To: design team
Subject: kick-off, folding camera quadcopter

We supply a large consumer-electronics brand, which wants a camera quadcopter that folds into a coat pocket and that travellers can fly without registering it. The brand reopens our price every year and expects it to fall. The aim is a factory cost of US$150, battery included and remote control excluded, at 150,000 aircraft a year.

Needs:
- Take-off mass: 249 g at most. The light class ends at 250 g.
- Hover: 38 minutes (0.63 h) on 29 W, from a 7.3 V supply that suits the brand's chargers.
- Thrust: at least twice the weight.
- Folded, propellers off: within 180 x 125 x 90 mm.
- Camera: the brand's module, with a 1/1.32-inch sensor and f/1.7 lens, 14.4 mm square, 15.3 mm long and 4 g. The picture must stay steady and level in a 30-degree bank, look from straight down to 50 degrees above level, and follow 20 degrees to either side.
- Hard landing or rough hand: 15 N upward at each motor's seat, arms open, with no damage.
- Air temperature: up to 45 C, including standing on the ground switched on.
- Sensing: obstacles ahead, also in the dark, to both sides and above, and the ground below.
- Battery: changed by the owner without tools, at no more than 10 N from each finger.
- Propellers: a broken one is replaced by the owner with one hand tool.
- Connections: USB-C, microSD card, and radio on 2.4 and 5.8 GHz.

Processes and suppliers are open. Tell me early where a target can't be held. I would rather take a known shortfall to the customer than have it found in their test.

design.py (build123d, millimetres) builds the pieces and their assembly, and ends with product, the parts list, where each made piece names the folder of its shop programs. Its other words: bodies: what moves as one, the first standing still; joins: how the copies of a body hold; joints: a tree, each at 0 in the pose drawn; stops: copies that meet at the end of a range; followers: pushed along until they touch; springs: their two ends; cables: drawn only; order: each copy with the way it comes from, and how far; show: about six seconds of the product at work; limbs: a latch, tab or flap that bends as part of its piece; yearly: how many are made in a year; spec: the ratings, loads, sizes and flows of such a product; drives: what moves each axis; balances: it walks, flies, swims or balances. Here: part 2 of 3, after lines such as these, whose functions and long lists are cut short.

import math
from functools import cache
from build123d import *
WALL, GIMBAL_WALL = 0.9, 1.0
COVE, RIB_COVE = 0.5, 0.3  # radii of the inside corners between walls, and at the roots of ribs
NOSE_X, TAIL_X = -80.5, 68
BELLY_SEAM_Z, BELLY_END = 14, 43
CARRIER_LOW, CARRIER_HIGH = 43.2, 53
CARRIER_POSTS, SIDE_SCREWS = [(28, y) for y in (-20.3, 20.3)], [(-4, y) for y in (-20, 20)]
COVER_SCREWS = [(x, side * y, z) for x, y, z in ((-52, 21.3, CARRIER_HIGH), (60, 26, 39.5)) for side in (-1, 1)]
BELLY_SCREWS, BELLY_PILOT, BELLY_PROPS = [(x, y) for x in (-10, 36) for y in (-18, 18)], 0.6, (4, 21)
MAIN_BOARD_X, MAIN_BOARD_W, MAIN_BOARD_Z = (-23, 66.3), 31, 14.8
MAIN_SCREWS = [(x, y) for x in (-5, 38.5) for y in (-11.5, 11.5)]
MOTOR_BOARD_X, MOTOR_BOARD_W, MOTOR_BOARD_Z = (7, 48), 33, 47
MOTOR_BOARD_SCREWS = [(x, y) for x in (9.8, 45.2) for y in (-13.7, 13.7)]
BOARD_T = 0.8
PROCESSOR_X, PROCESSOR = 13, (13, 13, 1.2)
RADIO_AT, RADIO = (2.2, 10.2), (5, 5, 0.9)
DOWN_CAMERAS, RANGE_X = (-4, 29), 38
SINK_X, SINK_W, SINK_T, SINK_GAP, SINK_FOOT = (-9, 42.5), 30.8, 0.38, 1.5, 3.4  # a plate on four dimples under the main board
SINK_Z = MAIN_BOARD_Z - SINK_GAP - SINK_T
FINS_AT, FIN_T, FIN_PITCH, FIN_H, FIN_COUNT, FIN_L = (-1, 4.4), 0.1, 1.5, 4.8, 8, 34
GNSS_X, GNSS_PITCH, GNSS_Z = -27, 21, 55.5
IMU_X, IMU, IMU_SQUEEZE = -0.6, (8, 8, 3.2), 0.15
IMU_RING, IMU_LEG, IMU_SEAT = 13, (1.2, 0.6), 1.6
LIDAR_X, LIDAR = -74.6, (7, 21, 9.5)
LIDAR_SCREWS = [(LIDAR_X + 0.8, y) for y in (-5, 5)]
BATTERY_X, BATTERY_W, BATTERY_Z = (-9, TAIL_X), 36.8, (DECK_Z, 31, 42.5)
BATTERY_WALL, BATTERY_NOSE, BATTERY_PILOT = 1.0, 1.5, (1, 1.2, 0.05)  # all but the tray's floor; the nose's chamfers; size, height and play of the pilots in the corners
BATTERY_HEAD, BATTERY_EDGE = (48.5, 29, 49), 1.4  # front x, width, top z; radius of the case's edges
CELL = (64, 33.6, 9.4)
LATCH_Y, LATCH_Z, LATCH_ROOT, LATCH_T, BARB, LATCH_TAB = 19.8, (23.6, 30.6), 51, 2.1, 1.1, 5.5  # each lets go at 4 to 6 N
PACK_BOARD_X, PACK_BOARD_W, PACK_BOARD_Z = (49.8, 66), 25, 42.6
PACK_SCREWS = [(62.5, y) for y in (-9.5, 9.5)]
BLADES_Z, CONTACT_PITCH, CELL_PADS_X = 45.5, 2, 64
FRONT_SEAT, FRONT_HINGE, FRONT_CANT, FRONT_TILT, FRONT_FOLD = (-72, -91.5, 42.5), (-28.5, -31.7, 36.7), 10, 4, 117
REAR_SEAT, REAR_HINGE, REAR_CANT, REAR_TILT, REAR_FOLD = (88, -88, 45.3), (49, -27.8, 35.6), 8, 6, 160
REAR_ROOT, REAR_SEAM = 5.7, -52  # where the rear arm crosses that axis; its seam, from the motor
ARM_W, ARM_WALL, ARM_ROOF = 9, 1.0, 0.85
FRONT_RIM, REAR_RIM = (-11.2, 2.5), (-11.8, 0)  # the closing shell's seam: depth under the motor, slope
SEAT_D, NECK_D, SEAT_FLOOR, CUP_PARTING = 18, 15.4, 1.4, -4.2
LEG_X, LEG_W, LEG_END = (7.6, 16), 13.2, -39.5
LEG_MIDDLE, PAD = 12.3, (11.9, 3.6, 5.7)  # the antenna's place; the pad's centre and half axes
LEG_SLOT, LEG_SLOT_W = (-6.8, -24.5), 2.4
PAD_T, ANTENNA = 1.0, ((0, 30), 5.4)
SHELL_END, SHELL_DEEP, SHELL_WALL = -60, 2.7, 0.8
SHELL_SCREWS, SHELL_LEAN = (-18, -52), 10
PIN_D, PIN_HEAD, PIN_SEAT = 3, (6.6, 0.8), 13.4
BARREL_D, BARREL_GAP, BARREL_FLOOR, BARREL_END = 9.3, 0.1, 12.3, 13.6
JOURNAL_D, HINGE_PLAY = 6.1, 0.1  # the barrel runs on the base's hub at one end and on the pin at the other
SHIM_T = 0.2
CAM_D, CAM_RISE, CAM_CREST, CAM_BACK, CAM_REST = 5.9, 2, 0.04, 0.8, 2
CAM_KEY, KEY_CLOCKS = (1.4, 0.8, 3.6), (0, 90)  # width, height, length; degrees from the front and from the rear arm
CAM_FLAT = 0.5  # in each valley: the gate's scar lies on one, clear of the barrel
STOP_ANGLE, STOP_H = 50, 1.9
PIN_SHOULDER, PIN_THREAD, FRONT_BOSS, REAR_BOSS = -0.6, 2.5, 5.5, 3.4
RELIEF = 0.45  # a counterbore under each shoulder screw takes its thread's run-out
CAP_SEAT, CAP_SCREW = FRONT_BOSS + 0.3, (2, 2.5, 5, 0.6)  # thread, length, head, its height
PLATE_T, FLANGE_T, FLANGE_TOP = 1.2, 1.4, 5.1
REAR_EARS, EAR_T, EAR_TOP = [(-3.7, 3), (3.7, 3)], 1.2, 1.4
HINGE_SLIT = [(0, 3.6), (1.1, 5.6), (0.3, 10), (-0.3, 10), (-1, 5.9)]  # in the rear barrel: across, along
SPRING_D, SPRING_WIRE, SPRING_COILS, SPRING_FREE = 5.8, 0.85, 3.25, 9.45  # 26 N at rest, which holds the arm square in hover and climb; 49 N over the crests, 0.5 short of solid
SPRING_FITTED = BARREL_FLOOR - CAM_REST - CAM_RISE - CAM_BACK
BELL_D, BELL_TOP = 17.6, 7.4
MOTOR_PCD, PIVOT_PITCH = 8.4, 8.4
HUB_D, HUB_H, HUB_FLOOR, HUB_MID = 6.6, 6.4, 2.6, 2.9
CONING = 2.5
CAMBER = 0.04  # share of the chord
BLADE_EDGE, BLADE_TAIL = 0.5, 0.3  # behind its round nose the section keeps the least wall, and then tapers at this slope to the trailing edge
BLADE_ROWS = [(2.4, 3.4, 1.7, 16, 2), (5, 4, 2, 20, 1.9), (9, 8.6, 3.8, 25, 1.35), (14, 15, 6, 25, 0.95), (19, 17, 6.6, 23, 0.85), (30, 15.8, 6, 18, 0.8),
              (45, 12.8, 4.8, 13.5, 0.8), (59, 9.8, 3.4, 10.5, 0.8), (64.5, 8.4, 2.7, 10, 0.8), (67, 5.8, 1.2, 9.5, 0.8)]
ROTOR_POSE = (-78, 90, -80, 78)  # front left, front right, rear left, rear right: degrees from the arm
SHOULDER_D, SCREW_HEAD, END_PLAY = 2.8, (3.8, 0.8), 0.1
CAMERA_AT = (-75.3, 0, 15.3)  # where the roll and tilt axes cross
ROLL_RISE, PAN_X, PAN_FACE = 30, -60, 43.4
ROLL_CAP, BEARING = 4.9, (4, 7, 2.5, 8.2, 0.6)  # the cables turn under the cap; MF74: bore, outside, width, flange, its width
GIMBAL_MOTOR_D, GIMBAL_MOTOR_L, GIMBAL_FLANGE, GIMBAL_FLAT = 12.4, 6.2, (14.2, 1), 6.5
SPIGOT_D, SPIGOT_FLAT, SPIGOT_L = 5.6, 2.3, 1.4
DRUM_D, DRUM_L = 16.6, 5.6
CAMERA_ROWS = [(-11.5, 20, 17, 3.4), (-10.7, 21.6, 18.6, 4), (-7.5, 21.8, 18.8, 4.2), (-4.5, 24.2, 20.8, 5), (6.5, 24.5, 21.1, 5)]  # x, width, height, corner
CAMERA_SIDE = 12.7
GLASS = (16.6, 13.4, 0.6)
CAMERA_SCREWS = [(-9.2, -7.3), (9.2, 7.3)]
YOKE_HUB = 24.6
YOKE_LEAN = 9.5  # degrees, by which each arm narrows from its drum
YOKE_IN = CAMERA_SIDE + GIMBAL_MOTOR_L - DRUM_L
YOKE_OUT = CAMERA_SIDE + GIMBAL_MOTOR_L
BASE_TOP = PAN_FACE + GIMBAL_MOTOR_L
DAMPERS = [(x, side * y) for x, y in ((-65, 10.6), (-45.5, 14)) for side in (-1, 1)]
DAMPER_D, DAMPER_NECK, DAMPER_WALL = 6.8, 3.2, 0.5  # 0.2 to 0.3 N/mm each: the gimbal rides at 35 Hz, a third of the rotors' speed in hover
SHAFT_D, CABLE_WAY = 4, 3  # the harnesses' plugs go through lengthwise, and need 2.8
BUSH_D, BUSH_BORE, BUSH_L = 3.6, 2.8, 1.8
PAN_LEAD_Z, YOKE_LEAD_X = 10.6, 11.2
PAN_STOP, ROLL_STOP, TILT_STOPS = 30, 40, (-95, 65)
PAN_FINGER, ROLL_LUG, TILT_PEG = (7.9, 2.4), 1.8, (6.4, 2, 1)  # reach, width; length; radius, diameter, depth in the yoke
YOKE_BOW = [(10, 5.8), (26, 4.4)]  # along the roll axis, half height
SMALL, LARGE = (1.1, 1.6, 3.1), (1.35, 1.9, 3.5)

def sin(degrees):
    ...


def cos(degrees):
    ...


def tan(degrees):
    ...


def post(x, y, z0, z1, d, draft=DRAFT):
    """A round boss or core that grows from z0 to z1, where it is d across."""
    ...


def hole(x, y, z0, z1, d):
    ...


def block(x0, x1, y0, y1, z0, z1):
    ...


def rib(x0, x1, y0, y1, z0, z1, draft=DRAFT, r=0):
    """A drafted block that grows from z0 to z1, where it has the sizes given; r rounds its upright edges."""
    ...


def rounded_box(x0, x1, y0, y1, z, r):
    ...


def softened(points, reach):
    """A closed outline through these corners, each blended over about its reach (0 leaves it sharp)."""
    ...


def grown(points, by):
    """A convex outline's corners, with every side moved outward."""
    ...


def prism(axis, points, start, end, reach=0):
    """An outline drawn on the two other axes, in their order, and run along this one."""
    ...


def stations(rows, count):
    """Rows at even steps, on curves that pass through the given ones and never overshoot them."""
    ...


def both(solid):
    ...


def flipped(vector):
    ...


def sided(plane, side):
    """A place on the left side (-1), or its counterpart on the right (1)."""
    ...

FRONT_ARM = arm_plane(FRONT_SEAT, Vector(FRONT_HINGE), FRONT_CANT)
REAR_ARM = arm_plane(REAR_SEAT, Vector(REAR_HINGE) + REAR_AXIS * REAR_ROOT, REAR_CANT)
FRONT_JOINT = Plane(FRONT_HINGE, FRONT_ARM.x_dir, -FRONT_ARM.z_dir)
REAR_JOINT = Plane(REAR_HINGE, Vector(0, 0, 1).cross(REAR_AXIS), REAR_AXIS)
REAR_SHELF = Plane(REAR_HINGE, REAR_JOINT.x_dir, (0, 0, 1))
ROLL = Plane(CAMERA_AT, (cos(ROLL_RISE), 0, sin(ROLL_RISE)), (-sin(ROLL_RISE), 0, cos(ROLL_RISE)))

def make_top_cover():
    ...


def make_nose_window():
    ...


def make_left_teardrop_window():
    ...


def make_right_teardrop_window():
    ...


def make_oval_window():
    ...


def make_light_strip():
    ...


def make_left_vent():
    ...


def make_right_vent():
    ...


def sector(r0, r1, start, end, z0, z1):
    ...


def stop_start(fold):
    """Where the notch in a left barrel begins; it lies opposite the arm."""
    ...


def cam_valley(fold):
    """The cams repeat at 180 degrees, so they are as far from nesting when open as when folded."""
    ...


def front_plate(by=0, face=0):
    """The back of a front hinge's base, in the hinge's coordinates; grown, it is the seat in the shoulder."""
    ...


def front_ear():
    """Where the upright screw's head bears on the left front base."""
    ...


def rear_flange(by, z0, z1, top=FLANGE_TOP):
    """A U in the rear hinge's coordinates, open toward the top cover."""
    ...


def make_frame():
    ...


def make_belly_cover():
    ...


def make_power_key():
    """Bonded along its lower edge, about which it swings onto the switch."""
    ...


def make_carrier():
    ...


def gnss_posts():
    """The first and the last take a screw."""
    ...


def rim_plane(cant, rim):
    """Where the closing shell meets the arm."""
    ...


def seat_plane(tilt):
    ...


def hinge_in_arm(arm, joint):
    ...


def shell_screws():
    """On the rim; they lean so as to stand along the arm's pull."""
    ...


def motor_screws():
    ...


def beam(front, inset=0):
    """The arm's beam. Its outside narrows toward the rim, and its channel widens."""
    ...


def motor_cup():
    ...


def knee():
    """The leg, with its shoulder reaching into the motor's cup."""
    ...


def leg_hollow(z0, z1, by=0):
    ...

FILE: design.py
def knee_hollow():
    """Cores out the knee from below, between the motor's well and the leg."""
    corners = [(5.4, 5.6), (7.7, 2.6), (9.3, 5.6)]
    return Solid.make_loft([softened([(x, y, z) for x, y in grown(corners, (CUP_PARTING - z) * tan(0.6))], 0.8) for z in (-12, CUP_PARTING - 0.1)], True)


def leg_slot(z1=LEG_SLOT[0], x0=5, x1=LEG_MIDDLE - 1.9, by=0):
    """The window in the leg's inner face, which the antenna's lead passes."""
    # It runs on down to the sole, where the pad's tongue fills it
    half = [(LEG_SLOT_W / 2 + by + (LEG_SLOT[0] - z) * tan(0.55), z) for z in (LEG_END - PAD_T / 2, z1)]
    return prism("X", [*half, *((-y, z) for y, z in half[::-1])], x0, x1)


def barrel_cores(front):
    """The cartridge's bore with its two keyways, and the notch that the frame's stop runs in; the pin's hole and its head's recess."""
    fold, (width, height, length) = FRONT_FOLD if front else REAR_FOLD, CAM_KEY
    a, b = CAM_D / 2 + height + HINGE_PLAY / 2, (width + HINGE_PLAY) / 2
    keyways = Rot(Z=KEY_CLOCKS[not front]) * rib(-a, a, -b, b, -1, CAM_REST + CAM_RISE + length + 0.5, 0.5)
    bore = post(0, 0, -1, BARREL_FLOOR, JOURNAL_D + HINGE_PLAY - 2 * BARREL_FLOOR * tan(0.5), 0.5) + post(0, 0, -0.1, 0.6, JOURNAL_D, 30) + keyways
    notch = sector(1, BARREL_D / 2 + 0.5, stop_start(fold), stop_start(fold) + STOP_ANGLE + fold, -1, STOP_H + 0.15)
    return [bore, notch, hole(0, 0, BARREL_FLOOR - 1, BARREL_END, PIN_D + HINGE_PLAY), hole(0, 0, PIN_SEAT - SHIM_T, BARREL_END + 4, PIN_HEAD[0] + 0.4)]


def hinge_slit(x1=-6):
    joint = hinge_in_arm(REAR_ARM, REAR_JOINT)
    return Plane(joint.origin, Vector(0, 0, 1).cross(joint.z_dir), joint.z_dir) * prism("X", HINGE_SLIT, -2.4, x1, [1, 3, 0.3, 0.3, 3])


def root_wedge():
    """The rear channel ends at an upright wall beside the barrel."""
    joint = hinge_in_arm(REAR_ARM, REAR_JOINT)
    along = Vector(joint.z_dir.X, joint.z_dir.Y).normalized()
    return Plane(joint.origin, along, (0, 0, 1)) * rib(-10, 25, -20, BARREL_D / 2 - 0.1, 10, -12)


def arm(front):
    cant, tilt = (FRONT_CANT, FRONT_TILT) if front else (REAR_CANT, REAR_TILT)
    joint = hinge_in_arm(FRONT_ARM, FRONT_JOINT) if front else hinge_in_arm(REAR_ARM, REAR_JOINT)
    rim, seat = rim_plane(cant, FRONT_RIM if front else REAR_RIM), seat_plane(tilt)
    below = rim * block(-90, 30, -20, 20, -50, 0)
    with BuildPart() as channel:
        add(beam(front, ARM_WALL))
        add(post(0, 0, -18, 0, NECK_D - 2.1, 0.6))
        add(seat * block(-12, 12, -12, 12, -SEAT_FLOOR, 6), mode=Mode.SUBTRACT)
        for x in SHELL_SCREWS:
            at = rim.from_local_coords((x, 0, 0))
            add(post(at.X, 0, 3, at.Z - 1, 2.8), mode=Mode.SUBTRACT)
        add(joint * post(0, 0, -5, 20, BARREL_D - 0.8, 0.5) if front else root_wedge(), mode=Mode.SUBTRACT)
    with BuildPart() as piece:
        add([beam(front), motor_cup()])
        if front:
            add(knee())
            add(below - post(LEG_X[1], 0, -5, LEG_END - 1, 2 * (LEG_X[1] - LEG_X[0]) - 1.2, 1), mode=Mode.SUBTRACT)
            add(joint * block(-9, 7, -9, 9, -5, BARREL_GAP), mode=Mode.SUBTRACT)
        else:
            add(below, mode=Mode.SUBTRACT)
            add(rib(NECK_D / 2 - 0.1, NECK_D / 2 + 2.4, -2.6, 2.6, CUP_PARTING, -12.6, 1.5, 1))  # spur
            add(joint * block(-6, 3.6, -8, 8, BARREL_END, 20), mode=Mode.SUBTRACT)
            add(block(REAR_SEAM - 0.15, REAR_SEAM + 0.15, -6, 6, -22, 0) - beam(front, 0.15), mode=Mode.SUBTRACT)
        add(seat * block(-9.6, 12, -12, 12, 0, 6), mode=Mode.SUBTRACT)
        add(channel.part, mode=Mode.SUBTRACT)
        add(joint * post(0, 0, BARREL_GAP, BARREL_END, BARREL_D - 0.1 * front, 0.5 * front))
        for core in barrel_cores(front):
            add(joint * core, mode=Mode.SUBTRACT)
        add([seat * hole(x, y, 1, -2, 1.8) for x, y in motor_screws()], mode=Mode.SUBTRACT)
        add([seat * hole(0, 0, 1, -2, 3.6), seat * rib(-6.1, -3.9, -1.7, 1.7, 1, -2, 0, 0.8)], mode=Mode.SUBTRACT)  # the shaft's end, and the leads
        add([rim * (place * hole(0, 0, -1, 5.5, SMALL[0])) for place in shell_screws()], mode=Mode.SUBTRACT)
        if front:
            add([leg_hollow(-5, LEG_END - 1), leg_slot(), *both(knee_hollow())], mode=Mode.SUBTRACT)
        else:
            add(hinge_slit(), mode=Mode.SUBTRACT)
    return piece.part


@cache
def make_left_front_arm():
    return arm(True)


def make_right_front_arm():
    with BuildPart() as piece:
        add(make_left_front_arm().mirror(Plane.XZ))
    return piece.part


@cache
def make_left_rear_arm():
    return arm(False)


def make_right_rear_arm():
    with BuildPart() as piece:
        add(make_left_rear_arm().mirror(Plane.XZ))
    return piece.part


def shell_tray(inset=0):
    half, deep = ARM_W / 2 - 0.1 - inset, SHELL_DEEP - inset
    section = prism("X", [(-half, 1), (half, 1), (half - 0.1, -deep), (0.1 - half, -deep)], -70, 0, [0, 0, 2.4 - inset, 2.4 - inset])
    return section & prism("Y", [(SHELL_END + inset - 1, 1), (SHELL_END + inset + 1.6, -deep - 1), (-13 - inset / 3, -deep - 1), (-3.5 - 2 * inset, 1)], -9, 9)


def make_arm_shell():
    with BuildPart() as shell:
        with BuildSketch():
            Circle(NECK_D / 2 - 0.2)
            with Locations((NECK_D / 2 + 0.4, 0)):
                Rectangle(2, 12, mode=Mode.SUBTRACT)  # clears the leg
        extrude(amount=-SHELL_WALL)
        add([rib(x - 0.8, x + 0.8, -4, 4, 1, -2, 0, 0.7) for x in (-1.6, 1.2, 4)], mode=Mode.SUBTRACT)  # air for the motor
        add(shell_tray() & block(-70, 0, -9, 9, -9, 0))
        add(shell_tray(SHELL_WALL), mode=Mode.SUBTRACT)
        for place in shell_screws():
            add(place * post(0, 0, -4, 1, 4.7) & block(-70, 0, -9, 9, 0.4 - SHELL_DEEP, 0))
            add([place * hole(0, 0, -4, -1.2, SMALL[2]), place * hole(0, 0, -2, 1, SMALL[1])], mode=Mode.SUBTRACT)
    return shell.part


def make_leg_pad():
    x, a, b = PAD
    with BuildPart() as pad:
        with BuildSketch(Plane.XY.offset(LEG_END)):
            with Locations((x, 0)):
                Ellipse(a, b)
        extrude(amount=-PAD_T)
        add(leg_hollow(LEG_END + 2, LEG_END - PAD_T / 2, -0.1))  # plug
        add(leg_slot(LEG_SLOT[1], by=-0.1) & rib(8.4, 9.3, -2, 2, LEG_END - 1, LEG_SLOT[1], 0.55))
        add(block(LEG_MIDDLE - 0.55, LEG_MIDDLE + 0.55, -ANTENNA[1] / 2 - 0.15, ANTENNA[1] / 2 + 0.15, LEG_END + 0.5, LEG_END + 3), mode=Mode.SUBTRACT)  # holds the antenna
    return pad.part


# Hinge cartridge

def ramps(valley, rise):
    """What is cut from a hub to leave a cam: four helical flanks, with the crests on the x axis."""
    def section(angle):
        z, clear = valley + rise * abs(1 - angle % 180 / 90), valley + 1.5 * rise
        return Wire.make_polygon([(1, 0, z), (JOURNAL_D, 0, z), (JOURNAL_D, 0, clear), (1, 0, clear)]).rotate(Axis.Z, angle)

    return [Solid.make_loft([section(start + 15 * k) for k in range(7)]) for start in range(0, 360, 90)]


def hinge_base(back, front, screw_holes):
    """The hub with the fixed cam, the stop, and the pin's seat and thread, on the back that is screwed to the frame."""
    fold = FRONT_FOLD if front else REAR_FOLD
    start, valley = stop_start(fold), cam_valley(fold)
    crest = valley + CAM_RISE - CAM_CREST
    with BuildPart() as base:
        add(post(0, 0, 0, crest, JOURNAL_D - 2 * crest * tan(0.5), 0.5))
        for flank in ramps(valley, CAM_RISE):
            add(flank.rotate(Axis.Z, KEY_CLOCKS[not front] - fold / 2), mode=Mode.SUBTRACT)
        add([sector(CAM_D / 2 + 0.06, BARREL_D / 2 - 0.1, start, start + STOP_ANGLE, -0.3, STOP_H), *back])
        add([hole(0, 0, PIN_SHOULDER, 5, PIN_D + 0.04), hole(0, 0, PIN_SHOULDER - RELIEF, 1, 2.1), hole(0, 0, 1, -7, 2), *screw_holes], mode=Mode.SUBTRACT)
    return base.part


@cache
def make_left_front_hinge_base():
    ear = FRONT_JOINT.location.inverse() * Pos(front_ear())
    return hinge_base([front_plate(), ear * post(0, 0, 0.9, 0, 3, 12)], True, [ear * hole(0, 0, -1, 3, SMALL[1])])


def make_right_front_hinge_base():
    with BuildPart() as base:
        add(make_left_front_hinge_base().mirror(Plane.XZ))
    return base.part


def ear_holes(reach=2):
    return [Plane.XZ * hole(x, -y, 1, -reach, SMALL[1] + 0.1) for x, y in REAR_EARS]


@cache
def make_left_rear_hinge_base():
    shelf = REAR_JOINT.location.inverse() * REAR_SHELF.location
    ear = prism("Y", [(1.6, -1), (5.4, -1), (5.3, -4.7), (2.1, -4.7)], -EAR_T / 2, 2, [0, 0, 2, 2]) - shelf * block(-9, 9, -9, 9, EAR_TOP, 9)
    return hinge_base([rear_flange(0, 0, -FLANGE_T), post(0, 0, -1, -REAR_BOSS, 3.8, 2), ear, ear.mirror(Plane.YZ)], False, ear_holes())


def make_right_rear_hinge_base():
    with BuildPart() as base:
        add(make_left_rear_hinge_base().mirror(Plane.XZ))
    return base.part


def make_sliding_cam():
    """Its origin is at its crests. A key runs beside each, so that it fits the barrel only where it works."""
    width, height, length = CAM_KEY
    back, r = CAM_RISE + CAM_BACK, CAM_D / 2
    with BuildPart() as cam:
        add(hole(0, 0, CAM_CREST, back, CAM_D))
        for flank in ramps(CAM_RISE, -CAM_RISE):
            add(flank, mode=Mode.SUBTRACT)
        for side in (-1, 1):
            add(block(side * (r - 0.2), side * (r + height), -width / 2, width / 2, 0.4, 0.4 + length))
        add(both(block(-r, r, r - CAM_FLAT, r + 1, -1, back + 1)), mode=Mode.SUBTRACT)
        add([hole(0, 0, back, back + length, CAM_D + 0.04), hole(0, 0, -1, back, PIN_D + 0.15)], mode=Mode.SUBTRACT)
    return cam.part


def make_hinge_spring():
    return washer(SPRING_D, SPRING_D - 2 * SPRING_WIRE, SPRING_FITTED)


def shoulder_screw(head, shank, length, thread, thread_l, socket):
    """Its origin is under the head; socket: across flats, depth."""
    with BuildPart() as screw:
        Cylinder(head[0] / 2, head[1], align=(Align.CENTER, Align.CENTER, Align.MIN))
        chamfer(screw.edges().sort_by(Axis.Z)[-1], 0.2)
        add([hole(0, 0, 0, -length, shank), hole(0, 0, -length, -length - thread_l, thread)])
        chamfer(screw.edges().sort_by(Axis.Z)[0], 0.2)
        with BuildSketch(Plane.XY.offset(head[1])):
            RegularPolygon(socket[0] / 2, 6, major_radius=False)
        extrude(amount=-socket[1], mode=Mode.SUBTRACT)
    return screw.part


PIN = (PIN_HEAD, PIN_D, PIN_SEAT - PIN_SHOULDER, 2, PIN_THREAD, (1.5, 4))
BLADE_SCREW = (SCREW_HEAD, SHOULDER_D, HUB_FLOOR + END_PLAY, 2, 2.4, (1.5, 2.2))


def make_hinge_pin():
    return shoulder_screw(*PIN)


def slit_bush(outer, bore, length):
    """It is clipped round the cables once their plugs have gone through."""
    with BuildPart() as bush:
        add(washer(outer, bore, length))
        Box(outer, 0.1, 2 * length, align=(Align.MIN, Align.CENTER, Align.CENTER), mode=Mode.SUBTRACT)
    return bush.part


def washer(outer, bore, thick):
    with BuildPart() as ring:
        with BuildSketch():
            Circle(outer / 2)
            Circle(bore / 2, mode=Mode.SUBTRACT)
        extrude(amount=thick)
    return ring.part


# Rotors

def blade_point(station, back, up=0):
    """A point of a station's section: so far behind the leading edge, and so far over the mean line."""
    x, chord, lead, pitch, thick = station
    middle = HUB_MID + (x - BLADE_ROWS[0][0]) * tan(CONING)
    return Vector(x, (lead - back) * cos(pitch), middle + (lead - back) * sin(pitch) + 4 * CAMBER * back * (1 - back / chord) + up / cos(pitch))


def blade_section(station):
    x, chord, lead, pitch, thick = station
    nose, tail = min(thick, chord / 3), chord - min((thick - BLADE_EDGE) / BLADE_TAIL, chord / 2)
    edges = [Edge.make_line(*(blade_point(station, chord, side * BLADE_EDGE / 2) for side in (-1, 1)))]
    for side in (-1, 1):
        corner, front, middle, rear = (blade_point(station, back, side * thick / 2) for back in (0, nose, (nose + tail) / 2, tail))
        edges += [Edge.make_bezier(blade_point(station, 0), corner, front), Edge.make_spline([front, middle, rear]), Edge.make_line(rear, blade_point(station, chord, side * BLADE_EDGE / 2))]
    return Wire(edges)


@cache
def make_ccw_blade():
    with BuildPart() as blade:
        with BuildSketch(Plane.YZ):
            Polygon((SHOULDER_D / 2 + 0.06, 0), (HUB_D / 2 - 0.05, 0), (HUB_D / 2, HUB_MID), (HUB_D / 2 - 0.06, HUB_H - 0.3), (HUB_D / 2 - 0.35, HUB_H),
                    (SCREW_HEAD[0] / 2 + 0.16, HUB_H), (SCREW_HEAD[0] / 2 + 0.12, HUB_FLOOR), (SHOULDER_D / 2 + 0.06, HUB_FLOOR), align=None)
        revolve(axis=Axis.Z)
        add(Solid.make_loft([blade_section(station) for station in stations(BLADE_ROWS, 27)]))
    return blade.part


def make_cw_blade():
    with BuildPart() as blade:
        add(make_ccw_blade().mirror(Plane.XZ))
    return blade.part


def make_blade_screw():
    return shoulder_screw(*BLADE_SCREW)


def make_motor_base():
    with BuildPart() as base:
        add([hole(0, 0, 0, 1.8, 14.2), hole(0, 0, 0, 4.8, 6)])
        add(block(-8, -3.8, -1.8, 1.8, -1, 1.8), mode=Mode.SUBTRACT)  # the leads' way out
        add([hole(x, y, 0, 1.8, 1.6) for x, y in motor_screws()], mode=Mode.SUBTRACT)
        add([hole(0, 0, 0, 2, 5), hole(0, 0, 2.8, 4.8, 5), hole(0, 0, 0, 5, 4)], mode=Mode.SUBTRACT)  # seats of two bearings, 2 x 5 x 2
    return base.part


def make_motor_stator():
    with BuildPart() as stator:
        add([hole(0, 0, 2.5, 5.3, 14), hole(0, 0, 2, 5.9, 12.4)])
        add([hole(0, 0, 0, 7, 6), hole(0, 0, 4.8, 7, 11.4)], mode=Mode.SUBTRACT)
        with PolarLocations(6, 9):
            Box(4, 0.6, 14, mode=Mode.SUBTRACT)  # nine slots
    return stator.part


def make_motor_bell():
    with BuildPart() as bell:
        with BuildSketch(Plane.XZ):
            Polygon((7.3, 0.4), (BELL_D / 2, 0.4), (BELL_D / 2, 6.3), (8.1, 6.5), (7.7, BELL_TOP), (0, BELL_TOP), (0, 0.1), (1, 0.1), (1, 5), (5.5, 5), (5.5, 6.2), (7.3, 6.2), align=None)
        revolve(axis=Axis.Z)
        for start in (35, 95, 215, 275):
            add(sector(3, 7.2, start, start + 50, 4, 8), mode=Mode.SUBTRACT)  # air windows between the spokes
        for x in (-PIVOT_PITCH / 2, PIVOT_PITCH / 2):
            add([hole(x, 0, BELL_TOP, 4, 2), hole(x, 0, BELL_TOP, BELL_TOP - RELIEF, 2.1)], mode=Mode.SUBTRACT)
    return bell.part


# Gimbal. The camera is drawn about the point where its axes cross; yoke and pan arm have x along the roll axis.

def d_shape(d, flat, z0, z1):
    return hole(0, 0, z0, z1, d) - block(flat, d, -d, d, z0 - 20, z0 + 20)


def motor_seat(length=DRUM_L):
    """The room for a gimbal motor, which goes in along z and is keyed by its flange's flat."""
    return d_shape(GIMBAL_FLANGE[0] + 0.1, GIMBAL_FLAT + 0.05, -1, GIMBAL_FLANGE[1]) + post(0, 0, 0.5, length + 0.2, GIMBAL_MOTOR_D + 0.3, 2)


def spigot_hole():
    """The keyed hole for a gimbal motor's output, in the motor's coordinates."""
    return d_shape(SPIGOT_D + 0.06, SPIGOT_FLAT + 0.03, GIMBAL_MOTOR_L - 0.5, GIMBAL_MOTOR_L + 2.4)


TILT_MOTOR = Plane((0, -YOKE_OUT, 0), (-1, 0, 0), (0, 1, 0))  # about the camera's centre
ROLL_MOTOR = Plane((YOKE_HUB + GIMBAL_MOTOR_L, 0, 0), (0, 0, -1), (-1, 0, 0))  # in the yoke's coordinates
PAN_MOTOR = Plane((PAN_X, 0, BASE_TOP), (-1, 0, 0), (0, 0, -1))
IDLER = Plane((0, YOKE_IN + 2, 0), (1, 0, 0), (0, 1, 0))  # the face that the tilt bearing's flange lies on


def make_gimbal_stator():
    with BuildPart() as stator:
        add([d_shape(GIMBAL_FLANGE[0], GIMBAL_FLAT, 0, GIMBAL_FLANGE[1]), hole(0, 0, 0, 4.9, 6.2), hole(0, 0, 1.9, 4.5, 9.6)])
        with PolarLocations(4.6, 9):
            with Locations((0, 0, 3.2)):
                Box(2.4, 0.5, 2.8, mode=Mode.SUBTRACT)
        add(hole(0, 0, -1, 6, SHAFT_D + 0.05), mode=Mode.SUBTRACT)
    return stator.part


def make_gimbal_rotor():
    with BuildPart() as rotor:
        add(hole(0, 0, 1.4, GIMBAL_MOTOR_L, GIMBAL_MOTOR_D))
        add(hole(0, 0, 1, GIMBAL_MOTOR_L - 1.2, 10), mode=Mode.SUBTRACT)
        add([hole(0, 0, 0.3, GIMBAL_MOTOR_L, SHAFT_D), d_shape(SPIGOT_D, SPIGOT_FLAT, GIMBAL_MOTOR_L, GIMBAL_MOTOR_L + SPIGOT_L)])
        add(hole(0, 0, 0, 9, CABLE_WAY), mode=Mode.SUBTRACT)  # the cables pass through the shaft
    return rotor.part


def camera_body(inset=0):
    rows = [(x + (2.2 * inset if k == 0 else 1.6 * inset if k == 1 else 0.3 * inset), w / 2 - inset, h / 2 - inset, r - inset) for k, (x, w, h, r) in enumerate(CAMERA_ROWS)]
    return Plane.YZ * Solid.make_loft([rounded_box(-w, w, -h, h, x, r) for x, w, h, r in rows[bool(inset):]], True)


def camera_holes():
    """For the tilt motor's output on the left, and the pivot on the right."""
    return [Rot(Y=-ROLL_RISE) * (TILT_MOTOR * spigot_hole()), Plane.XZ * hole(0, 0, -10, -14, SHAFT_D + 0.1)]


def tilt_peg(by=0, end=YOKE_IN + TILT_PEG[2]):
    """On the camera's right side; at mid-travel it points along the roll axis."""
    r, d, depth = TILT_PEG
    return Rot(Y=-ROLL_RISE - sum(TILT_STOPS) / 2) * (Plane.XZ * hole(-r, 0, -10.8, -end, d + 2 * by))


def tilt_relief():
    """The peg runs in this step of the right drum, and stops on its two ends."""
    r, d, depth = TILT_PEG
    half = (TILT_STOPS[1] - TILT_STOPS[0]) / 2 + math.degrees(math.asin(d / 2 / r))
    return IDLER * sector(r - d / 2 - 0.3, DRUM_D, 180 - half, 180 + half, -3, YOKE_IN + depth + 0.2 - IDLER.origin.Y)


def make_camera_housing():
    front, back = CAMERA_ROWS[0][0], CAMERA_ROWS[-1][0]
    w, h, thick = GLASS
    with BuildPart() as room:
        add(camera_body(GIMBAL_WALL + 0.05))
        for y, z in CAMERA_SCREWS:
            add(Plane.YZ * rib(y - math.copysign(1.5, y), 2 * y, z - math.copysign(1.5, z), 2 * z, -10, back + 1, 0.5, 1.4), mode=Mode.SUBTRACT)
    with BuildPart() as housing:
        add(camera_body())
        add([*both(Plane.XZ * post(0, 0, 11.5, CAMERA_SIDE, 8.6, 10)), tilt_peg()])
        add(room.part, mode=Mode.SUBTRACT)
        add(Plane.YZ * rib(-w / 2 - 0.05, w / 2 + 0.05, -h / 2 - 0.05, h / 2 + 0.05, front - 1, front + 1.4, 3, 2.6), mode=Mode.SUBTRACT)
        add(Plane.YZ * rib(-6.6, 6.6, -5.7, 5.7, front, front + 4, 0, 4), mode=Mode.SUBTRACT)
        add(camera_holes(), mode=Mode.SUBTRACT)
        add([Plane.YZ * hole(y, z, back + 1, back - 3.6, SMALL[0]) for y, z in CAMERA_SCREWS], mode=Mode.SUBTRACT)
    return housing.part


def make_camera_back():
    back, w, h, r = CAMERA_ROWS[-1]
    with BuildPart() as cover:
        add(Plane.YZ * rib(-w / 2 + 0.1, w / 2 - 0.1, -h / 2 + 0.1, h / 2 - 0.1, back, back + GIMBAL_WALL, 5, r))
        add(Plane.YZ * rib(-4, 4, -4, 4, back, back - 0.8, 8, 1))  # takes the sensor's heat
        for y in (-5.6, -2.8, 0, 2.8, 5.6):
            add(Plane.YZ * rib(y - 0.45, y + 0.45, -6.5, 6.5, back + 0.9, back + 3.3, 4))
        add([Plane.YZ * hole(y, z, back - 1, back + 2, SMALL[1]) for y, z in CAMERA_SCREWS], mode=Mode.SUBTRACT)
    return cover.part


def make_camera_module():
    back = CAMERA_ROWS[-1][0] - 0.8
    with BuildPart() as module:
        add(Plane.YZ * rib(-7.2, 7.2, -7.2, 7.2, back, back - 1, 0, 1))  # sensor board with the gimbal's gyro
        add(Plane.YZ * rib(-6.2, 6.2, -6.2, 6.2, back - 1, back - 5, 0, 1.5))
        add([Plane.YZ * hole(0, 0, back - 5, -6, 11.6), Plane.YZ * hole(0, 0, -6, -9.6, 10.4)])
        add(Plane.YZ * post(0, 0, -9.7, -8.9, 6.5, 55), mode=Mode.SUBTRACT)
        add(Pos(X=-3.6) * Solid.make_sphere(6) & block(-10, -8.8, -4, 4, -4, 4))  # front lens
    return module.part


def make_camera_glass():
    w, h, thick = GLASS
    with BuildPart() as glass:
        with BuildSketch(Plane.YZ.offset(CAMERA_ROWS[0][0] + 1.4)):
            RectangleRounded(w, h, 2.6)
        extrude(amount=-thick)
    return glass.part


def yoke_side(by, y0, y1):
    """A drum with its arm, seen along the tilt axis."""
    r, end, half = DRUM_D / 2 + by, 14.6 + by, 5.8 + by
    with BuildSketch(Plane.XZ.offset(-y0)) as side:
        with BuildLine():
            upper, lower = (r * sin(YOKE_LEAN), r * cos(YOKE_LEAN)), (r * sin(YOKE_LEAN), -r * cos(YOKE_LEAN))
            ThreePointArc(upper, (-r, 0), lower)
            FilletPolyline(lower, (end, -half), (end, half), upper, radius=2.5 + by)
        make_face()
    return Solid.extrude(side.sketch.face(), Vector(0, y1 - y0, 0))


def yoke_gap():
    return prism("Z", [(-10, -YOKE_IN - 0.3), (18, 0.4 - YOKE_IN), (18, YOKE_IN - 0.4), (-10, YOKE_IN + 0.3)], -12, 12)


def yoke_bow():
    """The bow that joins both arms to the roll motor, seen from above."""
    outer = [(12, YOKE_OUT - 0.1), (16.4, YOKE_OUT - 0.4), (YOKE_HUB, 7.3)]
    inner = [(YOKE_HUB - SPIGOT_L, 6.6), (17.5, YOKE_IN - 0.5), (12, YOKE_IN - 0.3)]
    plan = [*outer, *((x, -y) for x, y in outer[::-1]), *((x, -y) for x, y in inner[::-1]), *inner]
    return prism("Z", plan, -12, 12, [0, 3, 2, 2, 3, 0, 0, 2, 1.5, 1.5, 2, 0])


def yoke_pocket():
    """The cable's channel in each arm, and its notch into the drum."""
    return Plane.XZ * (rib(DRUM_D / 2 + 0.2, 13.4, -4.6, 4.6, YOKE_OUT + 1, YOKE_IN + 1.2, 3, 1.2) + block(5.6, 9.6, -1.5, 1.5, YOKE_OUT + 1, YOKE_OUT - 2))


def yoke_hollow(z0=-7):
    """Cores out each corner of the bow from below."""
    corners = [(14.7, -YOKE_IN - 0.7), (18.5, -YOKE_IN - 0.5), (15.9, 1.5 - YOKE_OUT), (14.7, 1.4 - YOKE_OUT)]
    return Solid.make_loft([softened([(x, y, z) for x, y in grown(corners, -z * tan(0.6))], 1) for z in (z0, 3.8)], True)


def yoke_lead_way():
    return Plane.XZ * hole(YOKE_LEAD_X, 0, YOKE_IN + 3, YOKE_IN - 1, CABLE_WAY + 0.2)


def idler_seat():
    return IDLER * (post(0, 0, 5, 0, 14.2, 1) + hole(0, 0, 1, -2.4, BEARING[1] + 0.05) + sector(BEARING[3] / 2 + 0.5, 7, -85, 85, -0.9, 1))

def make_yoke():
    with BuildPart() as yoke:
        add([yoke_side(0, YOKE_IN - 1, YOKE_OUT), yoke_side(0, -YOKE_OUT, 1 - YOKE_IN)])
        add(yoke_gap(), mode=Mode.SUBTRACT)
        add(yoke_bow() & prism("Y", [*YOKE_BOW, *((x, -z) for x, z in YOKE_BOW[::-1])], -25, 25))
        add([TILT_MOTOR * motor_seat(DRUM_L + 0.5), ROLL_MOTOR * spigot_hole()], mode=Mode.SUBTRACT)
        add([idler_seat(), tilt_relief()], mode=Mode.SUBTRACT)
        add([*both(yoke_pocket()), *both(yoke_hollow())], mode=Mode.SUBTRACT)
        add(both(yoke_lead_way()), mode=Mode.SUBTRACT)
    return yoke.part


def make_yoke_cover():
    with BuildPart() as cover:
        add(yoke_side(0, 0, 2))
        fillet(cover.edges().group_by(Axis.Y)[-1], 1.3)
        add(yoke_side(-1.1, -1, 1.05), mode=Mode.SUBTRACT)
    return cover.part


def pan_in_roll():
    return Plane(ROLL.location.inverse() * PAN_MOTOR.location)


def roll_lug():
    """A wedge on the drum's face; the bow's top edge lies on one of its flanks at each end of the roll."""
    (x0, z0), (x1, z1) = YOKE_BOW
    face, tip = ROLL_MOTOR.origin.X - DRUM_L, ROLL_MOTOR.origin.X - DRUM_L - ROLL_LUG
    apex = (z0 + (z1 - z0) * (tip - x0) / (x1 - x0)) / cos(ROLL_STOP)
    half = [((z - apex) / tan(ROLL_STOP), z) for z in (GIMBAL_MOTOR_D / 2 + 0.3, DRUM_D / 2 - 0.6)]
    return prism("X", [*half, *((-y, z) for y, z in half[::-1])], face + 0.5, tip)


def make_pan_arm():
    back, pan = ROLL_MOTOR.origin.X, pan_in_roll()
    reach, width = PAN_FINGER
    side = [(-7, 4.4), (3, 4.1), (4.8, width / 2), (reach, width / 2)]  # it ends in the finger that meets the base's stops
    with BuildPart() as link:
        add([ROLL_MOTOR * post(0, 0, 0, DRUM_L, DRUM_D - 1, 5), roll_lug()])
        add(Plane.YZ * rib(-4.4, 4.4, 6, 17, back, back - 1.8, 3))  # neck
        add(pan * block(-12, 12, -12, 12, -4, GIMBAL_MOTOR_L), mode=Mode.SUBTRACT)
        plate = pan * prism("Z", [*side, *((x, -y) for x, y in side[::-1])], GIMBAL_MOTOR_L, GIMBAL_MOTOR_L + SPIGOT_L, [0, 2, 1, 0, 0, 1, 2, 0])
        add(plate & block(0, back, -9, 9, 0, 30))
        add([ROLL_MOTOR * motor_seat(), pan * spigot_hole(), Plane.YZ * hole(0, PAN_LEAD_Z, back + 1, back - 2.2, BUSH_D)], mode=Mode.SUBTRACT)
    return link.part


def roll_cap_notch(x=-9):
    return rib(x, 0, -1.6, 1.6, 1, GIMBAL_WALL - ROLL_CAP, 1)


def make_roll_cap():
    with BuildPart() as cap:
        add(post(0, 0, 0, -ROLL_CAP, DRUM_D - 0.2, 1))
        fillet(cap.edges().sort_by(Axis.Z)[0], 0.6)
        add([post(0, 0, 1, GIMBAL_WALL - ROLL_CAP, DRUM_D - 0.2 - 2 * GIMBAL_WALL, 1), roll_cap_notch()], mode=Mode.SUBTRACT)
    return cap.part


def make_gimbal_base():
    (x0, y0), (x1, y1) = DAMPERS[1], DAMPERS[3]
    side = [(x0 - 3.6, y0 + 3), (x1 + 3.2, y1 + 3.8)]
    with BuildPart() as base:
        add(prism("Z", [*side, *((x, -y) for x, y in side[::-1])], BASE_TOP, BASE_TOP - GIMBAL_WALL, 3))
        add(PAN_MOTOR * post(0, 0, 0, 3.4, DRUM_D - 0.9))
        stop = rib(GIMBAL_MOTOR_D / 2 + 0.3, PAN_FINGER[0], PAN_FINGER[1] / 2, PAN_FINGER[1] / 2 + 2.4, 0.5, GIMBAL_MOTOR_L + SPIGOT_L, 0.5)
        add(both(PAN_MOTOR * (Rot(Z=PAN_STOP) * stop)))
        add([PAN_MOTOR * motor_seat(), rib(-50.2, -45, -9, 9, BASE_TOP + 1, BASE_TOP - 2, 0, 2)], mode=Mode.SUBTRACT)
        add([hole(x, y, BASE_TOP + 1, BASE_TOP - 2, DAMPER_NECK) for x, y in DAMPERS], mode=Mode.SUBTRACT)
    return base.part


def damper_hollow(reach=3):
    tall = CARRIER_HIGH - BASE_TOP
    with BuildPart() as hollow:
        with BuildSketch(Plane.XZ):
            with Locations((0, tall / 2)):
                SlotOverall(DAMPER_D - 2 * DAMPER_WALL, tall - 4 * DAMPER_WALL)
                Rectangle(DAMPER_NECK - 2 * DAMPER_WALL, tall + 2 * reach)
            split(bisect_by=Plane.YZ)
        revolve(axis=Axis.Z)
    return hollow.part


def make_damper():
    """A hollow ball, with a neck and a barb for each plate."""
    tall, neck, wall = CARRIER_HIGH - BASE_TOP, DAMPER_NECK / 2, DAMPER_WALL
    low, high = ([(neck + 0.3, wall), (neck + 0.3, 0), (neck, 0), (neck, -plate), (neck + 0.6, -plate), (neck, -plate - 0.9), (0, -plate - 0.9)] for plate in (GIMBAL_WALL, WALL))
    with BuildPart() as damper:
        with BuildSketch(Plane.XZ):
            with Locations((0, tall / 2)):
                SlotOverall(DAMPER_D, tall - 2 * wall)
            split(bisect_by=Plane.YZ)
            Polygon(*low[::-1], *((r, tall - z) for r, z in high), align=None)
        revolve(axis=Axis.Z)
        add(damper_hollow(), mode=Mode.SUBTRACT)
    return damper.part


def make_bearing_outer():
    bore, outside, width, flange, thick = BEARING
    with BuildPart() as ring:
        add([hole(0, 0, 0, thick, flange), hole(0, 0, 0, thick - width, outside)])
        add(hole(0, 0, 1, -2, bore + 1.3), mode=Mode.SUBTRACT)
    return ring.part


def make_bearing_inner():
    bore, outside, width, flange, thick = BEARING
    with BuildPart() as ring:
        add(hole(0, 0, thick, thick - width, bore + 1.2))
        add(hole(0, 0, 1, -2, bore), mode=Mode.SUBTRACT)
    return ring.part


PIVOT = (SHAFT_D - 0.03, 5, 5, 0.7, CABLE_WAY)  # shank, its length, head, its thickness, bore


def make_tilt_pivot():
    d, length, head, thick, bore = PIVOT
    with BuildPart() as pivot:
        with BuildSketch(Plane.XZ):
            Polygon((bore / 2, thick), (head / 2, thick), (head / 2, 0), (d / 2, 0), (d / 2, 0.2 - length), (d / 2 - 0.2, -length), (bore / 2, -length), align=None)
        revolve(axis=Axis.Z)
    return pivot.part


# Battery, boards and sensors

def battery_half(z, inset=0):
    """The case from its seam to height z, with the chamfer of its nose."""
    (x0, x1), half, seam = BATTERY_X, BATTERY_W / 2 - inset, BATTERY_Z[1]
    way, cut = math.copysign(1, z - seam), BATTERY_NOSE + 0.15 + inset * math.sqrt(2)
    case = rib(x0 + inset + 0.15, x1 - inset - 0.15, 0.15 - half, half - 0.15, seam - way * bool(inset), z - way * (inset if way > 0 else min(inset, WALL)), r=1.6 - inset)
    case = case.fillet(COVE if inset else BATTERY_EDGE, case.faces().sort_by(Axis.Z)[-1 if way > 0 else 0].edges())
    return case - prism("Y", [(x0 + cut, z), (x0, z), (x0, z - way * cut)], -30, 30)


def battery_head(inset=0):
    x0, w, top = BATTERY_HEAD
    head = rib(x0 + inset, TAIL_X - 0.35 - inset, inset - w / 2 + 0.1, w / 2 - inset - 0.1, BATTERY_Z[2] - 2.4, top - inset, r=1.6 - inset)
    return head.fillet(COVE if inset else BATTERY_EDGE, head.faces().sort_by(Axis.Z)[-1].edges())


def battery_pilots():
    """A post in each corner of the tray stands up inside the lid, and takes the shear off the seam's 200 mm2 of acrylic adhesive."""
    (x0, x1), seam, (size, tall, play) = BATTERY_X, BATTERY_Z[1], BATTERY_PILOT
    inside, reach = BATTERY_WALL + play, BATTERY_WALL + size
    way = Solid.make_loft([rounded_box(x0 + g, x1 - g, g - BATTERY_W / 2, BATTERY_W / 2 - g, z, 0.7) for g, z in ((inside, seam), (inside + 0.2, seam + tall))], True)
    posts = [rib(x, x + side * reach, y - reach, y, BATTERY_Z[0] + 0.5, seam + tall, 0.5) for x, side in ((x0, 1), (x1, -1)) for y in (BATTERY_W / 2, reach - BATTERY_W / 2)]
    return [post & (way + battery_half(BATTERY_Z[0])) for post in posts]


def latch():
    """A springy arm with a barb that catches behind the tail's wall, and a ribbed tab to pinch and pull."""
    y, (z0, z1), face, wall = LATCH_Y, LATCH_Z, LATCH_Y + LATCH_T, BATTERY_W / 2 - 0.6
    end, catch = TAIL_X + LATCH_TAB, TAIL_X - 1.25
    ribs = [(end - back + u, face + v) for back in (4.4, 2.8, 1.2) for u, v in ((0, 0), (0.4, 0.6), (0.9, 0.6), (1.2, 0))]
    plan = [(LATCH_ROOT - 3.4, wall), (LATCH_ROOT - 0.6, face), (catch - 3.6, face), (catch - 0.7, face + BARB), (catch, face + BARB), (catch, face),
            *ribs, (end, y), (LATCH_ROOT, y), (LATCH_ROOT - 0.8, wall)]
    with BuildPart() as arm:
        with BuildSketch(Plane.XY.offset((z0 + z1) / 2)):
            Polygon(*plan[::-1], align=None)
        extrude(amount=(z1 - z0) / 2, both=True, taper=0.5)
    return arm.part


def make_battery_tray():
    with BuildPart() as tray:
        add([battery_half(BATTERY_Z[0]), *both(latch())])
        add(battery_half(BATTERY_Z[0], BATTERY_WALL), mode=Mode.SUBTRACT)
        add(battery_pilots())
    return tray.part


def socket_window(x0):
    return block(x0, BATTERY_HEAD[0] + 1.4, -3.5 * CONTACT_PITCH, 3.5 * CONTACT_PITCH, BLADES_Z - 1.6, BLADES_Z + 1.6)


def make_battery_lid():
    with BuildPart() as lid:
        add(battery_half(BATTERY_Z[2]))
        add(battery_head())
        fillet(lid.edges(Select.NEW).filter_by_position(Axis.Z, BATTERY_Z[2] - 0.001, BATTERY_Z[2] + 0.001), COVE)
        add([battery_half(BATTERY_Z[2], BATTERY_WALL), battery_head(BATTERY_WALL + 0.05), socket_window(BATTERY_HEAD[0] - 1)], mode=Mode.SUBTRACT)
        for x, y in PACK_SCREWS:
            add(post(x, y, BATTERY_HEAD[2] - 0.5, PACK_BOARD_Z + BOARD_T, 3))
            add(hole(x, y, PACK_BOARD_Z, BATTERY_HEAD[2] - 1.2, SMALL[0]), mode=Mode.SUBTRACT)
    return lid.part


def make_cell():
    with BuildPart() as cell:
        Box(*CELL, align=(Align.MIN, Align.CENTER, Align.MIN))
        fillet(cell.edges().filter_by(Axis.X), 1.5)
        with Locations(*((CELL[0], y, CELL[2] / 2) for y in (-5, 5))):
            Box(2.5, 4, 0.4, align=(Align.MIN, Align.CENTER, Align.CENTER))  # tabs
    return cell.part


def make_battery_plug():
    with BuildPart() as plug:
        add(block(-4.2, 0, -3.5 * CONTACT_PITCH, 3.5 * CONTACT_PITCH, -1.2, MOTOR_BOARD_Z - BLADES_Z))
        with GridLocations(0, CONTACT_PITCH, 1, 6):
            Box(5.8, 0.4, 2, align=(Align.MIN, Align.CENTER, Align.CENTER))
    return plug.part


def make_battery_socket():
    with BuildPart() as socket:
        add(block(0, 5.5, -3.5 * CONTACT_PITCH, 3.5 * CONTACT_PITCH, PACK_BOARD_Z + BOARD_T - BLADES_Z, 1.9))
        with GridLocations(0, CONTACT_PITCH, 1, 6):
            Box(4.5, 0.4, 2.4, align=(Align.MIN, Align.CENTER, Align.CENTER), mode=Mode.SUBTRACT)
    return socket.part


def board(ends, width, holes, corner=1.5):
    with BuildPart() as bare:
        with BuildSketch():
            with Locations((sum(ends) / 2, 0)):
                RectangleRounded(ends[1] - ends[0], width, corner)
            if holes:
                with Locations(*holes):
                    Circle(SMALL[1] / 2, mode=Mode.SUBTRACT)
        extrude(amount=BOARD_T)
    return bare.part


def make_main_board():
    return board(MAIN_BOARD_X, MAIN_BOARD_W, MAIN_SCREWS)


def make_motor_board():
    return board(MOTOR_BOARD_X, MOTOR_BOARD_W, MOTOR_BOARD_SCREWS)


def make_battery_board():
    return board(PACK_BOARD_X, PACK_BOARD_W, PACK_SCREWS, 1)


def make_antenna():
    return board(*ANTENNA, [], 0.6)


def slab(length, width, height):
    with BuildPart() as piece:
        Box(length, width, height, align=(Align.CENTER, Align.CENTER, Align.MIN))
    return piece.part


def sink_windows():
    """For the downward cameras and the range sensor: x, half length, half width."""
    return [(DOWN_CAMERAS[0], 3, 7.4), (DOWN_CAMERAS[1], 3, 3), (RANGE_X, 2.8, 7.4)]


def make_heat_sink():
    with BuildPart() as sink:
        add(rib(*SINK_X, -SINK_W / 2, SINK_W / 2, SINK_Z, SINK_Z + SINK_T, 0, 2))
        for x, y in MAIN_SCREWS:
            add(post(x, y, SINK_Z + SINK_T, MAIN_BOARD_Z, SINK_FOOT, 45))
            add([post(x, y, SINK_Z, MAIN_BOARD_Z - SINK_T, SINK_FOOT, 45), hole(x, y, 10, 16, SMALL[1])], mode=Mode.SUBTRACT)
        add([rib(x - a, x + a, -b, b, 10, 16, 0, 1) for x, a, b in sink_windows()], mode=Mode.SUBTRACT)
    return sink.part


def make_cooling_fins():
    """A folded strip; its walls follow each other along x."""
    with BuildPart() as fins:
        for k in range(FIN_COUNT):
            add(block(k * FIN_PITCH - FIN_T / 2, k * FIN_PITCH + FIN_T / 2, 0, FIN_L, 0, FIN_H))
        for k in range(FIN_COUNT - 1):
            z = 0 if k % 2 else FIN_H - FIN_T
            add(block(k * FIN_PITCH, (k + 1) * FIN_PITCH, 0, FIN_L, z, z + FIN_T))
    return fins.part


def small_camera(length):
    with BuildPart() as camera:
        add([block(-2.5, 2.5, -2.5, 2.5, 0, length * 0.55), hole(0, 0, 0, length, 4.6)])
        fillet(camera.edges().sort_by(Axis.Z)[-1], 1)
    return camera.part


def make_range_sensor():
    with BuildPart() as sensor:
        add(rib(-2, 2, -4.6, 4.6, 0, 7.6, 0, 1.7))
        add([hole(0, y, 7.2, 8, 2.6) for y in (-2.3, 2.3)], mode=Mode.SUBTRACT)
    return sensor.part


def make_lidar():
    length, width, height = LIDAR
    with BuildPart() as lidar:
        Box(*LIDAR, align=(Align.CENTER, Align.CENTER, Align.MAX))
        add([Plane.YZ * hole(y, -height / 2 - 0.6, 0, -length / 2 - 0.3, 6) for y in (-5.5, 5.5)])  # emitter and receiver
        add([hole(x - LIDAR_X, y, 0, -2.8, 1.6) for x, y in LIDAR_SCREWS], mode=Mode.SUBTRACT)
    return lidar.part


def make_satellite_board():
    with BuildPart() as module:
        add(board((-12.5, 12.5), 25, [(x - GNSS_X, y) for x, y in gnss_posts()[::3]]))
        add(block(-6, 6, -6, 6, 0, -1.2))  # receiver and compass under their shield
    return module.part


def make_satellite_antenna():
    with BuildPart() as patch:
        Box(17, 17, 4, align=(Align.CENTER, Align.CENTER, Align.MIN))
        chamfer(patch.edges().filter_by(Axis.Z), 1.5)
        add(hole(1, 1, 4, 4.4, 2))
    return patch.part


def make_inertial_mount():
    """A cup that grips the module, hung from a ring by four bent legs: it rides at about 50 Hz."""
    grip, (leg_w, leg_t), ring = IMU[0] / 2 - IMU_SQUEEZE, IMU_LEG, IMU_RING / 2
    with BuildPart() as mount:
        add(rib(-ring, ring, -ring, ring, 0, 1.2, 0, 1))
        add(rib(0.8 - ring, ring - 0.8, 0.8 - ring, ring - 0.8, -1, 2, 0, 0.4), mode=Mode.SUBTRACT)
        add(rib(-grip - leg_t, grip + leg_t, -grip - leg_t, grip + leg_t, IMU_SEAT - leg_t, IMU_SEAT + 2, 0, 0.6))
        bend, top = ring - 0.2, IMU_SEAT + 2
        leg = prism("Y", [(bend, 1), (bend, top), (grip, top), (grip, top - leg_t), (bend - leg_t, top - leg_t), (bend - leg_t, 1)], -leg_w / 2, leg_w / 2)
        add([leg.rotate(Axis.Z, angle) for angle in range(0, 360, 90)])
        add([block(-grip, grip, -grip, grip, IMU_SEAT, 5), block(-3, 3, -3, 3, -1, 5)], mode=Mode.SUBTRACT)
    return mount.part


def screw(d, length, head, height, point):
    """A cross-recessed pan head screw; its origin is under the head."""
    with BuildPart() as piece:
        with BuildSketch(Plane.XZ):
            Polygon((0, height), (head * 0.35, height), (head / 2, height * 0.55), (head / 2, 0), (d / 2, 0), (d / 2, point - length), (max(d / 2 - point, 0.15), -length), (0, -length), align=None)
        revolve(axis=Axis.Z)
        with Locations((0, 0, height)):
            Box(head * 0.55, 0.3, height, mode=Mode.SUBTRACT)
            Box(0.3, head * 0.55, height, mode=Mode.SUBTRACT)
    return piece.part


def tapping_screw(d, length):
    return screw(d, length, round(1.9 * d, 1), round(0.83 * d, 2), 0.8 * d)


# Places. The four corners are numbered front left, front right, rear left, rear right.

CORNERS = ("front left", "front right", "rear left", "rear right")
SIDES, FOLDS = (-1, 1, -1, 1), (FRONT_FOLD, FRONT_FOLD, REAR_FOLD, REAR_FOLD)
CLOCKWISE = (0, 3)
ARMS = [sided(p, side) for p in (FRONT_ARM, REAR_ARM) for side in (-1, 1)]
JOINTS = [sided(p, side) for p in (FRONT_JOINT, REAR_JOINT) for side in (-1, 1)]
SEATS = [sided(Plane(a.location * seat_plane(tilt).location), side) for a, tilt in ((FRONT_ARM, FRONT_TILT), (REAR_ARM, REAR_TILT)) for side in (-1, 1)]
RIMS = [sided(Plane(a.location * rim_plane(cant, rim).location), side) for a, cant, rim in ((FRONT_ARM, FRONT_CANT, FRONT_RIM), (REAR_ARM, REAR_CANT, REAR_RIM)) for side in (-1, 1)]
BELLS = [seat.location * Rot(Z=turn) for seat, turn in zip(SEATS, ROTOR_POSE)]
PIVOTS = [[bell * Rot(Z=turn) * Pos(PIVOT_PITCH / 2, 0, BELL_TOP) for turn in (0, 180)] for bell in BELLS]
GIMBAL_MOTORS = [PAN_MOTOR.location, ROLL.location * ROLL_MOTOR.location, ROLL.location * TILT_MOTOR.location]
ON_IDLER = ROLL.location * IDLER.location
ANTENNA_IN_ARM = Plane((LEG_MIDDLE + BOARD_T / 2, 0, LEG_END + 0.5), (0, 0, 1), (-1, 0, 0)).location
CELL_AT = [Pos(BATTERY_X[0] + 2.2, 0, BATTERY_Z[0] + WALL + k * CELL[2]) for k in (0, 1)]
UP = Rot(X=180)

if __name__ == "__main__":
    small, large = tapping_screw(1.4, 4), tapping_screw(1.7, 6)
    motor_screw, sink_screw, ear_screw = screw(1.6, 3, 2.6, 0.8, 0.2), tapping_screw(1.4, 5), tapping_screw(1.4, 6)
    cap_screw, fins = screw(*CAP_SCREW, 0.2), make_cooling_fins()
    shell, pad, antenna, damper, cell = make_arm_shell(), make_leg_pad(), make_antenna(), make_damper(), make_cell()
    pin, shim = make_hinge_pin(), washer(PIN_HEAD[0] + 0.2, PIN_D + 0.02, SHIM_T)
    sliding_cam, spring = make_sliding_cam(), make_hinge_spring()
    base, stator, bell, bearing = make_motor_base(), make_motor_stator(), make_motor_bell(), washer(5, 2.02, 2)
    cw, ccw, blade_screw = make_cw_blade(), make_ccw_blade(), make_blade_screw()
    gimbal_stator, gimbal_rotor, yoke_cover = make_gimbal_stator(), make_gimbal_rotor(), make_yoke_cover()
    vision, down = small_camera(4.4), small_camera(6.8)
    assembly = Compound(children=[
        Location() * make_frame(),  # Frame-1
        Location() * make_top_cover(),  # Top cover-1
        Location() * make_belly_cover(),  # Belly cover-1
        Location() * make_carrier(),  # Carrier-1
        Location() * make_nose_window(),  # Nose window-1
        Location() * make_left_teardrop_window(),  # Left teardrop window-1
        Location() * make_right_teardrop_window(),  # Right teardrop window-1
        Location() * make_oval_window(),  # Oval window-1
        Location() * make_light_strip(),  # Light strip-1
        Location() * make_left_vent(),  # Left vent-1
        Location() * make_right_vent(),  # Right vent-1
        Location() * make_power_key(),  # Power key-1
        *[Pos(x, y, z - 1.2) * UP * large for x, y, z in COVER_SCREWS],  # Cover screw
        *[Pos(x, y, BELLY_SEAM_Z - BELLY_PILOT - 1) * UP * small for x, y in BELLY_SCREWS],  # Belly screw
        *[Pos(x, y, CARRIER_LOW - 1.2) * UP * ear_screw for x, y in SIDE_SCREWS],  # Side screw
        *[Pos(x, y, CARRIER_LOW + WALL) * small for x, y in CARRIER_POSTS],  # Carrier screw
        ARMS[0].location * make_left_front_arm(),  # Left front arm-1
        ARMS[1].location * make_right_front_arm(),  # Right front arm-1
        ARMS[2].location * make_left_rear_arm(),  # Left rear arm-1
        ARMS[3].location * make_right_rear_arm(),  # Right rear arm-1
        *[rim.location * shell for rim in RIMS],  # Arm shell
        *[rim.location * place * Pos(Z=-1.2) * UP * small for rim in RIMS for place in shell_screws()],  # Shell screw
        *[place.location * pad for place in ARMS[:2]],  # Leg pad
        *[place.location * ANTENNA_IN_ARM * antenna for place in ARMS[:2]],  # Antenna
        JOINTS[0].location * make_left_front_hinge_base(),  # Left front hinge base-1
        JOINTS[1].location * make_right_front_hinge_base(),  # Right front hinge base-1
        JOINTS[2].location * make_left_rear_hinge_base(),  # Left rear hinge base-1
        JOINTS[3].location * make_right_rear_hinge_base(),  # Right rear hinge base-1
        *[Pos(at) * UP * small for at in (front_ear(), flipped(front_ear()))],  # Front hinge screw
        *[joint.location * Pos(Z=-CAP_SEAT) * UP * cap_screw for joint in JOINTS[:2]],  # Hinge cap screw
        *[sided(REAR_SHELF, side).location * Pos(x, -side * y, EAR_TOP) * ear_screw for side in (-1, 1) for x, y in REAR_EARS],  # Rear hinge screw
        *[joint.location * Pos(Z=PIN_SEAT) * pin for joint in JOINTS],  # Hinge pin
        *[joint.location * Pos(Z=PIN_SEAT - SHIM_T) * shim for joint in JOINTS],  # Hinge shim
        *[joint.location * Pos(Z=CAM_REST) * Rot(Z=KEY_CLOCKS[k // 2]) * sliding_cam for k, joint in enumerate(JOINTS)],  # Sliding cam
        *[joint.location * Pos(Z=BARREL_FLOOR - SPRING_FITTED) * spring for joint in JOINTS],  # Hinge spring
        *[seat.location * base for seat in SEATS],  # Motor base
        *[seat.location * stator for seat in SEATS],  # Motor stator
        *[seat.location * Pos(Z=z) * bearing for seat in SEATS for z in (0, 2.8)],  # Motor bearing
        *[place * bell for place in BELLS],  # Motor bell
        *[seat.location * Pos(x, y, -SEAT_FLOOR) * UP * motor_screw for seat in SEATS for x, y in motor_screws()],  # Motor screw
        *[place * cw for k in CLOCKWISE for place in PIVOTS[k]],  # Clockwise blade
        *[place * ccw for k in (1, 2) for place in PIVOTS[k]],  # Anticlockwise blade
        *[place * Pos(Z=HUB_FLOOR + END_PLAY) * blade_screw for pair in PIVOTS for place in pair],  # Blade screw
        *[Pos(x, y, BASE_TOP) * damper for x, y in DAMPERS],  # Damper
        Location() * make_gimbal_base(),  # Gimbal base-1
        *[place * gimbal_stator for place in GIMBAL_MOTORS],  # Gimbal stator
        *[place * gimbal_rotor for place in GIMBAL_MOTORS],  # Gimbal rotor
        ROLL.location * make_pan_arm(),  # Pan arm-1
        GIMBAL_MOTORS[1] * make_roll_cap(),  # Roll cap-1
        ROLL.location * make_yoke(),  # Yoke-1
        *[ROLL.location * Rot(X=turn) * Pos(Y=YOKE_OUT) * yoke_cover for turn in (180, 0)],  # Yoke cover
        ROLL.location * Pos(ROLL_MOTOR.origin.X - BUSH_L, 0, PAN_LEAD_Z) * Rot(Y=90) * slit_bush(BUSH_D - 0.04, BUSH_BORE, BUSH_L),  # Cable bush-1
        ON_IDLER * make_bearing_outer(),  # Tilt bearing outer ring-1
        ON_IDLER * make_bearing_inner(),  # Tilt bearing inner ring-1
        ON_IDLER * Pos(Z=0.6) * make_tilt_pivot(),  # Tilt pivot-1
        ON_IDLER * Pos(Z=0.6 - PIVOT[1]) * slit_bush(CABLE_WAY - 0.04, 2.4, PIVOT[1] + PIVOT[3]),  # Pivot bush-1
        Pos(CAMERA_AT) * make_camera_housing(),  # Camera housing-1
        Pos(CAMERA_AT) * make_camera_back(),  # Camera back-1
        Pos(CAMERA_AT) * make_camera_module(),  # Camera module-1
        Pos(CAMERA_AT) * make_camera_glass(),  # Camera glass-1
        *[Pos(CAMERA_AT) * Pos(CAMERA_ROWS[-1][0] + GIMBAL_WALL, y, z) * Rot(Y=90) * small for y, z in CAMERA_SCREWS],  # Camera screw
        Pos(Z=MAIN_BOARD_Z) * make_main_board(),  # Main board-1
        Pos(PROCESSOR_X, 0, MAIN_BOARD_Z) * UP * slab(*PROCESSOR),  # Processor-1
        Pos(PROCESSOR_X, 0, MAIN_BOARD_Z - PROCESSOR[2]) * UP * slab(*PROCESSOR[:2], SINK_GAP - PROCESSOR[2]),  # Thermal pad-1
        Pos(*RADIO_AT, MAIN_BOARD_Z) * UP * slab(*RADIO),  # Radio-1
        Pos(*RADIO_AT, MAIN_BOARD_Z - RADIO[2]) * UP * slab(*RADIO[:2], SINK_GAP - RADIO[2]),  # Radio thermal pad-1
        Location() * make_heat_sink(),  # Heat sink-1
